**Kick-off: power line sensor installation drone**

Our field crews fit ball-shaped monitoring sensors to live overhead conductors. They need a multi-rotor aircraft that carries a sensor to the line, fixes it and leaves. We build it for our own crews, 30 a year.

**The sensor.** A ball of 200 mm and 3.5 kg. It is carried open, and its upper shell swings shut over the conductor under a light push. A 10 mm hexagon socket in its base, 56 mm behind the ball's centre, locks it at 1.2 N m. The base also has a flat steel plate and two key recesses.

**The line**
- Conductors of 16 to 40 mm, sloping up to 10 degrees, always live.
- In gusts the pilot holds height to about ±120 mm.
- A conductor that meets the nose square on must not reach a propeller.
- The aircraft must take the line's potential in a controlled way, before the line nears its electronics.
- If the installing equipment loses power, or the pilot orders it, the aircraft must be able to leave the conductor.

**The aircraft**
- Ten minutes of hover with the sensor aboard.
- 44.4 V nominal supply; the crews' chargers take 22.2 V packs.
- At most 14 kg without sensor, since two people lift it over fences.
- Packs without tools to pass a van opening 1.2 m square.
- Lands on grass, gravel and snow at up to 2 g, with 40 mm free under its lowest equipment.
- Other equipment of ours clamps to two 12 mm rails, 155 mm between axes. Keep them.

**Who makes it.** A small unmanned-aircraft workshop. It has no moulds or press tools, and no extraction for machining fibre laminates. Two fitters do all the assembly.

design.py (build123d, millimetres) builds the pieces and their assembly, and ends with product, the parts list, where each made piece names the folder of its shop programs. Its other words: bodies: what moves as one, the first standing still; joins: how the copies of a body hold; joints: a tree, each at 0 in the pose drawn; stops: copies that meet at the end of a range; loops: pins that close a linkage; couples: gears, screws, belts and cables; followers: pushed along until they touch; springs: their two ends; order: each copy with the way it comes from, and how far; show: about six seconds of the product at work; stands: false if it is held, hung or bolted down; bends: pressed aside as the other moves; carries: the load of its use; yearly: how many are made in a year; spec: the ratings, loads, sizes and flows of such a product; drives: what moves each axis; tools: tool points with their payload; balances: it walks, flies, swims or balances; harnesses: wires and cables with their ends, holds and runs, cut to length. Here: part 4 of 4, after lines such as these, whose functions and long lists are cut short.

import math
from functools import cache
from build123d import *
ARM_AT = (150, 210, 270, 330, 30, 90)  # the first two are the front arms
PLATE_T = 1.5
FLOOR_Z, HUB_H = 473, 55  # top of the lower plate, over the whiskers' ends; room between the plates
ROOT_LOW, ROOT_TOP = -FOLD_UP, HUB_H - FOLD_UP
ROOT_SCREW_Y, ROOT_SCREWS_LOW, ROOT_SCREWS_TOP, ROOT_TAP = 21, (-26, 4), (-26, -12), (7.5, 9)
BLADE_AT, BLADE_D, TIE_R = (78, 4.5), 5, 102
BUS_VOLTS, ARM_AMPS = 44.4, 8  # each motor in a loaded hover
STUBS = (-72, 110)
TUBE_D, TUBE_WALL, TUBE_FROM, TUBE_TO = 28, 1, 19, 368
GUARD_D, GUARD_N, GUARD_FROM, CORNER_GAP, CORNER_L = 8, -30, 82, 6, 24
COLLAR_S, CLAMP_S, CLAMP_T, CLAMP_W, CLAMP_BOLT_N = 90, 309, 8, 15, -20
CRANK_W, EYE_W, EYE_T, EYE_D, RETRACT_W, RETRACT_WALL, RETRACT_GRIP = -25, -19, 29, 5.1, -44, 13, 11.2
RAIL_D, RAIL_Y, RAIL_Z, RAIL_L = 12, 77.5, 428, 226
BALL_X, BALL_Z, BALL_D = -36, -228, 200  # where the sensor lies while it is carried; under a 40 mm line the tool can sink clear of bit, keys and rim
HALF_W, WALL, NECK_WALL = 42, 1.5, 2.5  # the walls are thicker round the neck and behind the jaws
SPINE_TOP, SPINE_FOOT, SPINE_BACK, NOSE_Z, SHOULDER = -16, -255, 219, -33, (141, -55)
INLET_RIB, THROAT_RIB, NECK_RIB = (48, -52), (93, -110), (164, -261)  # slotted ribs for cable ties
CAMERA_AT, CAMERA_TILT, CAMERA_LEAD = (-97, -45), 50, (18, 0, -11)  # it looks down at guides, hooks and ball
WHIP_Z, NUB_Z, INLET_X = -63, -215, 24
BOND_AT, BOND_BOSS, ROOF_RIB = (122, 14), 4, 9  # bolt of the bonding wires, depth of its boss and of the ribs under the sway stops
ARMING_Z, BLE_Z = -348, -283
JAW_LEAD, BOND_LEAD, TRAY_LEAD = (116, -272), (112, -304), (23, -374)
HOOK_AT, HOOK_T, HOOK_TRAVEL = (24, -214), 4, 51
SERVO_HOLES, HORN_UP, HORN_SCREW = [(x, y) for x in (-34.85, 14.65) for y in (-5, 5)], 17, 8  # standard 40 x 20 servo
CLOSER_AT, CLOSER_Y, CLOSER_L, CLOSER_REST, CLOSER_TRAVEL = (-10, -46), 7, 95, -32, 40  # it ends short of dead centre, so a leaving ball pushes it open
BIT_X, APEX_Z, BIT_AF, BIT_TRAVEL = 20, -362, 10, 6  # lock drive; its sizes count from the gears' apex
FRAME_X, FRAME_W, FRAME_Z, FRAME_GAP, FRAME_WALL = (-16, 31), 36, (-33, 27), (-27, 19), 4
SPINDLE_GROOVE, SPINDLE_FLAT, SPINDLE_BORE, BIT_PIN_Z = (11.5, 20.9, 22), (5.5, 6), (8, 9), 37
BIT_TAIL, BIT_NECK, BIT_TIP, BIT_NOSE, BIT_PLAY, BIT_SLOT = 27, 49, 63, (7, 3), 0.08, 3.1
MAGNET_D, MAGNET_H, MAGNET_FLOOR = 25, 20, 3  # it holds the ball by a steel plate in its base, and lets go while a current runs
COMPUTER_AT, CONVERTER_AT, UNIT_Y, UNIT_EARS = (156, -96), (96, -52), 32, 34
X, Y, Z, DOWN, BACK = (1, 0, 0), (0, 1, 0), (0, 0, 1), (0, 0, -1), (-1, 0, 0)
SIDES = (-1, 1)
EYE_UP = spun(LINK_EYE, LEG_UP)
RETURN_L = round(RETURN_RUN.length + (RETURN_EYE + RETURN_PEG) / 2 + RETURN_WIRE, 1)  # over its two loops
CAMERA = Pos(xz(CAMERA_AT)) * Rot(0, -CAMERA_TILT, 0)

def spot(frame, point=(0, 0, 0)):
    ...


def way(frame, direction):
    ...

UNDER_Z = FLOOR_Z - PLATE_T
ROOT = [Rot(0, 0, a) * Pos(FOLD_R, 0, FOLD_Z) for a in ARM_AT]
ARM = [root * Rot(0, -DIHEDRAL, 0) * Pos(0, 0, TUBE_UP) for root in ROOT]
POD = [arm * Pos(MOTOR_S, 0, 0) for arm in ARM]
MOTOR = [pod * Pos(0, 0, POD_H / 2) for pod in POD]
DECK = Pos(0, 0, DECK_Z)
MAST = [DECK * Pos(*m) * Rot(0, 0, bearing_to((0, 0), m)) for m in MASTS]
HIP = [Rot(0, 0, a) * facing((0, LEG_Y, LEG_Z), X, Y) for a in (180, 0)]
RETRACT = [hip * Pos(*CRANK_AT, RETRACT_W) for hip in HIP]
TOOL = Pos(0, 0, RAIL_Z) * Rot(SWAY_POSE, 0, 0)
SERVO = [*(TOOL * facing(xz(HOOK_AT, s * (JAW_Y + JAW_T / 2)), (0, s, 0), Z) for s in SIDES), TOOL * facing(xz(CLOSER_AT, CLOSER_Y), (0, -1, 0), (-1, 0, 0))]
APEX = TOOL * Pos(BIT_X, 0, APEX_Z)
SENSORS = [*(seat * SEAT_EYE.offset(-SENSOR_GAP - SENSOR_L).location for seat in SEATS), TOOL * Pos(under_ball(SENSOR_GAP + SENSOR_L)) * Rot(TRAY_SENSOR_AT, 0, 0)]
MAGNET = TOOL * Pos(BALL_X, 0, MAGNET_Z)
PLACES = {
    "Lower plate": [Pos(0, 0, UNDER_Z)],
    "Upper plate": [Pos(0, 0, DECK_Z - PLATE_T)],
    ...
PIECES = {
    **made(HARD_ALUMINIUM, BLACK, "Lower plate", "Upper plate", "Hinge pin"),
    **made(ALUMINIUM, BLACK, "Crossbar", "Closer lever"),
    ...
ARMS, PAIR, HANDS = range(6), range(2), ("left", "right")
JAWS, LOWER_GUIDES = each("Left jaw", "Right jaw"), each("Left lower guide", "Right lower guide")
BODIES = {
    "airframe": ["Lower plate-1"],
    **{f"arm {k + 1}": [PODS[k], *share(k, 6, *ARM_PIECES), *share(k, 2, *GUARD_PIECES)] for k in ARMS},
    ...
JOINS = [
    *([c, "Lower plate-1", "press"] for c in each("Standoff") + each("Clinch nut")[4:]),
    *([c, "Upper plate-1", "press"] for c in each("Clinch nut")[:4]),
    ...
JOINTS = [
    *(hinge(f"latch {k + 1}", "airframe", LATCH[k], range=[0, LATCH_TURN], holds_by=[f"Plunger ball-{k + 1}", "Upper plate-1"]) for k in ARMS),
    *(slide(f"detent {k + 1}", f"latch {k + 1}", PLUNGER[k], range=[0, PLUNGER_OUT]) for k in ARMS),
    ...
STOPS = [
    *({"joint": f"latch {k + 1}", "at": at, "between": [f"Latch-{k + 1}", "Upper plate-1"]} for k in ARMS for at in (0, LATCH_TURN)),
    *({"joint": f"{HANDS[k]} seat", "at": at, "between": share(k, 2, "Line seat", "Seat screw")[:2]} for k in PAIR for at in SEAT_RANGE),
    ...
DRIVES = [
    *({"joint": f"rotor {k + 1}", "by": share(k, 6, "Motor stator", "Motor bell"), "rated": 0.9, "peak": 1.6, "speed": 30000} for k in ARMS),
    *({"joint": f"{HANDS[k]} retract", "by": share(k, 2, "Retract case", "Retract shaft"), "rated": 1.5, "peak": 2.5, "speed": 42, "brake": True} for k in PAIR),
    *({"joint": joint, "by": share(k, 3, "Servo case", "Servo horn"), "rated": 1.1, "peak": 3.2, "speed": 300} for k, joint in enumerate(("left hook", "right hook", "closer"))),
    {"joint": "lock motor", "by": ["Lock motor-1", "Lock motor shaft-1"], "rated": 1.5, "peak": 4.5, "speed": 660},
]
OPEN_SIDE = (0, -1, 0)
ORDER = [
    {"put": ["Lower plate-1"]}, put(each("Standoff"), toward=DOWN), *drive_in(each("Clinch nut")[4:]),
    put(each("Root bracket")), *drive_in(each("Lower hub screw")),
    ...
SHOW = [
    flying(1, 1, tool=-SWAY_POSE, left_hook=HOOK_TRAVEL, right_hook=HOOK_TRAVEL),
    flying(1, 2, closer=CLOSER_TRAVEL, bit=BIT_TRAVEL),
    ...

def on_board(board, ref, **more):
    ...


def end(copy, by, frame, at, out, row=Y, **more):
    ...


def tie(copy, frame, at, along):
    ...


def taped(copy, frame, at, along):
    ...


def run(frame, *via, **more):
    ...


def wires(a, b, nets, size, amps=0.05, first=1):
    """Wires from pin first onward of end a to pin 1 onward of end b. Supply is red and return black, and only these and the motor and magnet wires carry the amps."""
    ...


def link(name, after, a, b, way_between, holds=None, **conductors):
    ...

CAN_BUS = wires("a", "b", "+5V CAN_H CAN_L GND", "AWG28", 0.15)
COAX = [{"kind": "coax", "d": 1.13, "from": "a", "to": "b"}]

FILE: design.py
def arm_harnesses(k):
    spoke, esc, fitted = Rot(0, 0, ARM_AT[k]) * Pos(0, 0, FLOOR_Z), f"Speed controller-{k + 1}", f"Pin clip-{k + 1}"
    inside = [spot(ARM[k], (s, 0, 0)) for s in (22, 100, 200, 300, TUBE_TO)]
    return [
        {"name": f"Arm {k + 1}", "after": fitted,
         "ends": {"bus": on_board("Distribution", f"J{k + 11}"), "signal": on_board("Distribution", f"J{k + 21}"), "esc": end(esc, "lead", POD[k], (-23, 0, 0), BACK, pitch=4)},
         "holds": {"hub": tie("Lower plate-1", spoke, (TIE_R, 0, 3.8), X)},
         "runs": [run(spoke, "bus", 30, "hub"), run(spoke, "signal", 45, (80, 8, 8), "hub"), run(spoke, "hub", 468, (135, 0, 16), (160, 0, 31), *inside, "esc")],
         "wires": [*wires("bus", "esc", "GND VBUS", "AWG14 silicone", 2 * ARM_AMPS), [f"PWM{k + 1}", "signal.1", "esc.3", "AWG26 white", 0.01], ["GND", "signal.2", "esc.4", "AWG26 black", 0.01]]},
        link(f"Phases {k + 1}", esc, end(esc, "solder", POD[k], (13, 0, -1), X, pitch=4), end(f"Motor base-{k + 1}", "lead", MOTOR[k], (25, 0, 0), DOWN, pitch=4),
             run(POD[k], "a", 18, "b"), wires=wires("a", "b", "MOTOR_U MOTOR_V MOTOR_W", "AWG16 silicone", 2 * ARM_AMPS))]


def bonding_wire(k):
    rod_ties = {name: tie(f"Guard lower rod-{k + 1}", ARM[k], (s, GUARD_D / 2 + 1, GUARD_N), X) for name, s in (("outer", 265), ("inner", 125))}
    return link(f"Bond {k + 1}", f"Guard top rod-{k + 1}", end(f"Guard clamp-{k + 1}", "ring M3", ARM[k], (CLAMP_S, CLAMP_W / 2, CLAMP_BOLT_N), BACK),
                end("Lower plate-1", "ring M3", ROOT[k], (ROOT_SCREWS_LOW[1], ROOT_SCREW_Y, ROOT_LOW - PLATE_T), X, DOWN),
                run(ARM[k], "a", 36, "outer", 143, "inner", 125, (92, 18, -32), (50, 24, -44), "b"), rod_ties, wires=[["SHIELD", "a.1", "b.1", "AWG20 silicone black", 1]])


def retract_lead(k):
    side = Rot(0, 0, 180 * (1 - k)) * Pos(0, 0, UNDER_Z)
    return link(f"Retract {HANDS[k]}", f"Eye screw-{k + 1}", on_board("Distribution", f"J{k + 31}"), end(f"Retract case-{k + 1}", "lead", RETRACT[k], (-14.5, 8, -12.5), BACK, Z, pitch=1.7),
                run(side, "a", 65, (-22, 38, -14), "plate", 78, (-54, 100, -20), "b", cover="sleeve"), {"plate": taped("Lower plate-1", side, (-42, 70, -2), Y)},
                wires=wires("a", "b", f"VLEG{k + 1} GND GEAR", "AWG22", 0.6))


def deck_harnesses():
    def controller(x, y, z, pins=4):
        return end("Flight controller-1", f"JST GH {pins}", DECK, (x, y, z), X if x > 0 else BACK, keyed="all CAN ports are alike")

    def receiver(k, tape_at, along, port, length):
        holds = {"foot": {**taped("Upper plate-1", MAST[k], (-13, 0, 1.3), BACK), "by": "glue"}, "deck": taped("Upper plate-1", DECK, tape_at, along)}
        return link(f"Receiver {k + 1}", f"Satellite receiver-{k + 1}", end(f"Satellite receiver-{k + 1}", "lead", PLACES["Satellite receiver"][k], (0, 0, 0), DOWN, pitch=0.9),
                    {**port, "fitted_in_place": True}, run(MAST[k], "a", 150, (0, 0, 80), (0, 0, 14), "foot", 50, "deck", length, "b", cover="twisted"), holds, wires=CAN_BUS)

    def stub(k, start, out, socket_x, *lead):
        socket = end("Radio-1", "U.FL", DECK, (socket_x, -55, 15), Z, exit=[-out[0], 0, 0])
        return link(f"Aerial {k + 1}", "Aerial screw-1", end(f"Stub aerial-{k + 1}", "lead", DECK, start, out), socket, run(DECK, "a", *lead, "b"), cables=COAX)

    return [
        link("Controller", "@deck", on_board("Distribution", "J7", after="Bus screw-1"), controller(9, 0, 10, 12), run(DECK, "a", 75, (33, 0, -10), (27, 0, 7), "b"),
             wires=wires("a", "b", "VFLIGHT GND PWM2 PWM3 PWM4 PWM5 PWM6 PWM1 GEAR VSENSE AIR_TX AIR_RX", "AWG26", 0.8)),
        link("Second feed", "@deck", on_board("Distribution", "J17", after="Bus screw-1"), controller(9, 27, 14, 5), run(DECK, "a", 100, (47, 0, -10), (45, 8, 9), (34, 25, 15), "b", cover="twisted"),
             wires=wires("a", "b", "VFLIGHT GND PACK_H PACK_L RUN", "AWG26", 0.8)),
        link("Radio supply", "@deck", on_board("Distribution", "J10", after="Bus screw-1"), end("Radio-1", "JST GH 4", DECK, (14, -56, 6), X), run(DECK, "a", 110, (14, -5, -24), (32, -14, -6), (36, -24, 6), (32, -48, 6), "b", cover="twisted"),
             wires=wires("a", "b", "VRADIO GND VIDEO GND", "AWG26", 0.5)),
        link("Radio", "Radio-1", controller(9, -26, 14, 3), end("Radio-1", "JST GH 3", DECK, (14, -44, 10), X), run(DECK, "a", 40, (29, -35, 12), "b"), wires=wires("a", "b", "LINK_TX LINK_RX GND", "AWG26")),
        *(link(f"Inertial {k + 1}", "Radio-1", end(f"Inertial unit-{k + 1}", "lead", DECK, (-59, s * 44, 7), X, pitch=0.9), controller(-33, s * 24, 7), run(DECK, "a", 33, "b", cover="twisted"), wires=CAN_BUS)
          for k, s in enumerate(SIDES)),
        receiver(0, (-72, 13, 1.3), X, controller(-33, 10, 6), 38),
        *(receiver(k + 1, (42, s * 26, 1.3), X, controller(9, s * 20, 5), 32) for k, s in enumerate(SIDES)),
        stub(0, (STUBS[0] + 7, 0, 14), X, -38, 75, (-52, -14, 17), (-52, -44, 18)),
        stub(1, (STUBS[1] - 7, 0, 3), BACK, 10, 130, (68, 0, 3), (52, -14, 10), (42, -46, 16))]


def neck_tie(side, y):
    return tie("Lower housing-1", TOOL, (NECK_RIB[0] + 3.6 * side, y, NECK_RIB[1]), Z)


def throat_tie(y):
    return tie("Right shell-1", TOOL, (THROAT_RIB[0] + 2.6, y, THROAT_RIB[1]), Z)


def jaw_harness(k):
    s, letter = SIDES[k], "LR"[k]
    return {"name": f"Jaw {HANDS[k]}", "after": "@spine",
            "ends": {"board": on_board("Tool", f"J{k + 6}", fitted_in_place=True, keyed="sleeves marked left and right"),
                     "servo": end(f"Servo case-{k + 1}", "lead", TOOL, (HOOK_AT[0] + 10, s * 114, -238), X, Z, pitch=1.7),
                     "seat": end(f"Proximity switch-{k + 1}", "lead", SENSORS[k], (0, 0, 0), DOWN, pitch=1.1)},
            "holds": {"neck": neck_tie(-1, s * 16), "rib": tie(JAWS[k], TOOL, (82, s * 99, -272), (-0.76, s * 0.6, 0.25))},
            "runs": [run(TOOL, "board", 71 - 13 * s, (146, 6 * s, -222 - 6 * s), "neck", 143, (148, s * 18, -278), (120, s * 26, -273), (JAW_LEAD[0], s * HALF_W, JAW_LEAD[1]), (108, s * 70, -275), "rib", cover="braid"),
                     run(TOOL, "rib", 68, (60, s * 111, -256), (48, s * 114, -241), "servo", cover="sleeve"),
                     run(TOOL, "rib", 115, (56, s * 106, -262), (30, s * 108, -268), (2, s * 112, -264), "seat", cover="sleeve")],
            "wires": [*wires("board", "servo", f"VHOOK_{letter} GND HOOK_{letter}", "AWG22", 2.5), *wires("board", "seat", f"+5V GND SEAT_{letter}", "AWG26", first=4)]}


def hook_bond():
    """Sparks from the line pass from the hooks to the hub by wire, and not through the servos."""
    ends, holds, runs = {}, {"neck": neck_tie(-1, -24)}, []
    for k, (hand, s) in enumerate(zip(HANDS, SIDES)):
        ends[hand] = end(f"Line hook-{k + 1}", "ring M3", SERVO[k], (-HORN_SCREW, 0, HORN_UP + HOOK_T), BACK, Z, fitted_in_place=True)
        holds[f"{hand} rib"] = tie(JAWS[k], TOOL, (94, s * 89, -293), (-0.7, s * 0.68, 0.2))
        runs.append(run(TOOL, hand, 148, (38, s * 161, -266), (62, s * 130, -285), f"{hand} rib", 115 + 5 * s, (110, s * 60, -302), (BOND_LEAD[0], s * HALF_W, BOND_LEAD[1]), (118, s * 20, -302), "splice"))
    return {"name": "Hook bond", "after": "@spine",
            "ends": {**ends, "splice": {"by": "splice", "body": "tool", "at": spot(TOOL, (140, -8, -298)), "along": way(TOOL, X)},
                     "bolt": end("Right shell-1", "ring M3", TOOL, (*BOND_AT, SPINE_TOP - BOND_BOSS), OPEN_SIDE, DOWN)},
            "holds": holds, "runs": [*runs, run(TOOL, "splice", 55, "neck", 270, (130, -24, -200), (120, -24, -60), "bolt")],
            "wires": [["SHIELD", f"{name}.1", "splice.1", "AWG20 silicone black", 1] for name in (*HANDS, "bolt")]}


def tool_harnesses():
    def lead(copy, at, out, row=Y, **more):
        return end(copy, "lead", TOOL, at, out, row, **more)

    def port(by, x, z, **more):
        return end("Computer-1", by, TOOL, (x, UNIT_Y - 20, z), OPEN_SIDE, Z, **more)

    return [
        {"name": "Umbilical", "after": "@spine",
         "ends": {"power": on_board("Distribution", "J8", after="@tool", fitted_in_place=True), "data": on_board("Distribution", "J9", after="@tool", fitted_in_place=True),
                  "converter": lead("Converter-1", (67, 18, -52), BACK, pitch=2.5), "board": on_board("Tool", "J3")},
         "holds": {"fork": {"at": [22, 1, RAIL_Z + 12], "along": Z}, "inlet": tie("Right shell-1", TOOL, (INLET_RIB[0], 8, INLET_RIB[1] + 3.3), X), "throat": throat_tie(8)},
         "runs": [["power", 22, "fork"], ["data", 35, "fork"], run(TOOL, "fork", 80, (INLET_X, 0, SPINE_TOP), (29, 1, -38), "inlet", cover="braid"), ["inlet", 24, "converter"],
                  run(TOOL, "inlet", 88, (72, 5, -60), "throat", 120, (110, -14, -134), (150, -2, -136), "board", cover="twisted")],
         "wires": [*wires("power", "converter", "GND VTOOL", "AWG20 silicone", 4.5), *wires("data", "board", "AIR_TX AIR_RX GND RUN VIDEO GND", "AWG28")]},
        link("Tool bond", "@tool", end("Right shell-1", "ring M3", TOOL, (*BOND_AT, SPINE_TOP), Y, Z),
             end("Lower plate-1", "ring M3", ROOT[4], (ROOT_SCREWS_LOW[0], -ROOT_SCREW_Y, ROOT_LOW - PLATE_T), (0, -1, 0), DOWN), ["a", 80, "b"], wires=[["SHIELD", "a.1", "b.1", "AWG20 silicone black", 1]]),
        hook_bond(),
        link("Tool supply", "Board screw-1", lead("Converter-1", (106, 20, -70), DOWN, X, pitch=3.5), on_board("Tool", "J1"), run(TOOL, "a", 110, (110, 12, -105), (128, -6, -140), "b"),
             wires=wires("a", "b", "GND +12V", "AWG14 silicone", 15)),
        link("Computer", "Board screw-1", on_board("Tool", "J4"), port("JST GH 8", 178, -110), run(TOOL, "a", 60, (177, -4, -126), "b"), wires=wires("a", "b", "VLOGIC GND AIR_TX AIR_RX TOOL_TX TOOL_RX VIDEO GND", "AWG26", 0.8)),
        link("Camera", "Board screw-1", end("Camera-1", "lead", TOOL * CAMERA, CAMERA_LEAD, DOWN), port("JST GH 5", 134, -84),
             run(TOOL, "a", 90, (-62, 0, -42), (-46, 4, -35), "roof", 90, (48, 15, -27), "case", 110, (116, -6, -44), (130, -14, -74), "b"),
             {"roof": taped("Right shell-1", TOOL, (0, 16, SPINE_TOP - WALL - 1.7), X), "case": taped("Converter-1", TOOL, (85, 16, CONVERTER_AT[1] + 19.7), X)},
             cables=[{"kind": "USB cable", "d": 3, "from": "a", "to": "b", "amps": 0.3}]),
        link("Whip", "Board screw-1", lead("Whip aerial-1", (SPINE_BACK - 5, 0, WHIP_Z), BACK), port("U.FL", 178, -78, exit=X), run(TOOL, "a", 42, "b"), cables=COAX),
        link("Sensor link", "@spine", lead("Sensor aerial-1", (208.5, 0, BLE_Z), BACK), port("U.FL", 180, -96, exit=X), run(TOOL, "a", 110, (197, 2, -268), "wall", 115, (204, 12, -125), (195, 11, -101), "b"),
             {"wall": taped("Right shell-1", TOOL, (SPINE_BACK - WALL - 1, 6, -190), Z)}, cables=COAX),
        link("Closer", "Servo screw-9", on_board("Tool", "J5"), lead("Servo case-3", (10, 24, CLOSER_AT[1] - 10), DOWN, pitch=1.7), run(TOOL, "a", 95, (122, 6, -166), "throat", 110, (65, 22, -82), (20, 24, -69), "b", cover="twisted"),
             {"throat": throat_tie(24)}, wires=wires("a", "b", "VCLOSER GND CLOSER", "AWG22", 2.5)),
        link("Arming", "@spine", on_board("Tool", "J2"), lead("Arming switch-1", (184, 0, ARMING_Z), BACK, pitch=3.5), run(TOOL, "a", 118, (160, -4, -176), "neck", 100, (170, -4, -330), "b", cover="twisted"), {"neck": neck_tie(1, -8)},
             wires=wires("a", "b", "ARM ABORT", "AWG24")),
        {"name": "Tray", "after": "@spine",
         "ends": {"board": on_board("Tool", "J8", fitted_in_place=True), "sensor": end("Proximity switch-3", "lead", SENSORS[2], (0, 0, 0), DOWN, pitch=1.1),
                  "magnet": end("Ball magnet-1", "lead", MAGNET, (0, MAGNET_D / 2, 3), Y, X, pitch=1.3)},
         "holds": {"neck": neck_tie(-1, 0), "motor": tie("Lock motor-1", APEX, (90, 19.7, 0), X), "nose": {**taped("Lower housing-1", TOOL, (-17, TRAY_LEAD[0], TRAY_LEAD[1] + 0.7), X), "by": "glue"}},
         "runs": [run(TOOL, "board", 55, (161, 6, -230), "neck", 140, (140, 12, -320), "motor", 135, (45, 24, -364), "nose", cover="sleeve"),
                  run(TOOL, "nose", 62, (-34, 36, -368), "sensor", cover="twisted"), run(TOOL, "nose", 52, (-34, 25, -362), "magnet", cover="twisted")],
         "wires": [*wires("board", "sensor", "+5V GND TRAY", "AWG26"), *wires("board", "magnet", "VMAGNET MAGNET", "AWG26", 0.3, first=4)]},
        {"name": "Lock motor", "after": "@spine",
         "ends": {"drive": on_board("Tool", "J10"), "encoder": on_board("Tool", "J9"), "motor": lead("Lock motor-1", (BIT_X + FRAME_X[1] + 110, 10, APEX_Z), X, Z, pitch=3)},
         "holds": {"neck": neck_tie(1, 8)},
         "runs": [run(TOOL, "drive", 70, (184, -2, -222), "neck"), run(TOOL, "encoder", 50, (174, 10, -231), "neck", cover="twisted"), run(TOOL, "neck", 115, (174, 13, -345), "motor")],
         "wires": [*wires("motor", "drive", "MOTOR_B MOTOR_A", "AWG16 silicone", 7), *wires("motor", "encoder", "+5V GND ENC_A ENC_B", "AWG26", first=3)]}]


# Supply rails
#   VBUS    44.4 V, 50 A in a hover and 150 A at most: six packs as three strings of two; each pack has its own switch and short-circuit protection
#   VFLIGHT 12 V, 0.8 A behind a 1.5 A fuse, from the converter on the distribution board, by two plugs: flight controller, which gives 5 V to its CAN ports
#   VRADIO  12 V, 0.5 A for the radio, and VLEG, 0.6 A for each retract: each from a converter of its own behind a 1 A fuse
#   VTOOL   44.4 V behind a 6.3 A fuse, down the umbilical to the tool's converter, which gives 12 V, 20 A; while the lock tightens, the tool takes 15.3 A
#   VDRIVE  12 V behind two transistors by which the arming switch, or in flight the pilot through the RUN line, cuts all of the tool's drives and frees the line, while the magnet keeps its hold;
#           so does a break in that line; on this rail the lock motor has a 10 A fuse, each servo one of 3 A, and the magnet one of 0.5 A
#   VLOGIC  12 V behind a 1.25 A fuse: computer, and the 5 V, 0.5 A regulator for controller, encoder and proximity switches
# Drivers and inputs
#   six rotor motors, 25 A peak: a 40 A speed controller each (Phases), fed and throttled through its arm (Arm), from the flight controller (Controller)
#   six packs: they report charge, current and temperature to the flight controller, which switches them on together if their voltages match (Second feed)
#   two retracts, 0.6 A: their own drivers and end sensing, on the GEAR signal (Retract); the worm is the brake
#   hook servos and closer, 2.5 A: their own drivers, pulsed by the tool board (Jaw, Closer); ball magnet, 0.3 A: a transistor there (Tray)
#   lock motor, 7 A peak: four-transistor bridge on the tool board, with a shunt that limits the torque; its encoder goes to the board's controller (Lock motor)
#   seat and tray switches: inputs of the tool board (Jaw, Tray); camera and both tool aerials: computer (Camera, Whip, Sensor link), whose video goes to the radio (Umbilical, Radio supply)
#   receivers, inertial units and radio: flight controller (Receiver, Inertial, Radio); whiskers, guards, hooks and tool are bonded to the hub (Bond, Hook bond, Tool bond)
HARNESSES = [
    *(harness for k in ARMS for harness in arm_harnesses(k)),
    *(make(k) for make in (bonding_wire, retract_lead, jaw_harness) for k in PAIR),
    *deck_harnesses(),
    *tool_harnesses(),
]

product = {
    "name": "Line sensor installation drone",
    "yearly": 30,
    "pieces": PIECES,
    "bodies": BODIES,
    "joins": JOINS,
    "joints": JOINTS,
    "stops": STOPS,
    "loops": [{"between": [f"{HANDS[k]} link", f"{HANDS[k]} leg"], "at": spot(HIP[k], (*EYE_UP, (EYE_W + CRANK_W) / 2)), "axis": way(HIP[k], Z)} for k in PAIR],
    "couples": [{"follows": "spindle", "drive": "lock motor", "ratio": -1, "between": ["Spindle gear-1", "Motor gear-1"]}],
    "followers": [{"joint": f"detent {k + 1}", "between": [f"Plunger ball-{k + 1}", "Upper plate-1"], "toward": -1} for k in ARMS],
    "springs": [{"copy": "Bit spring-1", "from": ["spindle", spot(APEX, (0, 0, SPINDLE_BORE[1]))], "to": ["bit", spot(APEX, (0, 0, BIT_TAIL))]},
                *({"copy": f"Hook spring-{k + 1}", "from": ["tool", spot(place)], "to": [f"{HANDS[k]} hook", spot(place, (0, 0, RETURN_L))]} for k, place in enumerate(PLACES["Hook spring"]))],
    "bends": [[f"Whisker-{k + 1}", by] for k in PAIR for by in (LOWER_GUIDES[1 - k], JAWS[1 - k], "Lower housing-1", "Belly pan-1")],  # as its arm is folded
    "drives": DRIVES,
    "tools": [{"on": "Tray-1", "at": spot(TOOL, (BALL_X, 0, BALL_Z)), "payload_kg": 3.5}],
    "carries": [{"on": ["Tray-1"], "newtons": 35}],
    "harnesses": HARNESSES,
    "order": ORDER,
    "show": SHOW,
    "balances": True,
    "stands": False,
    "spec": {"grams": 12000, "volts": 44.4},
}
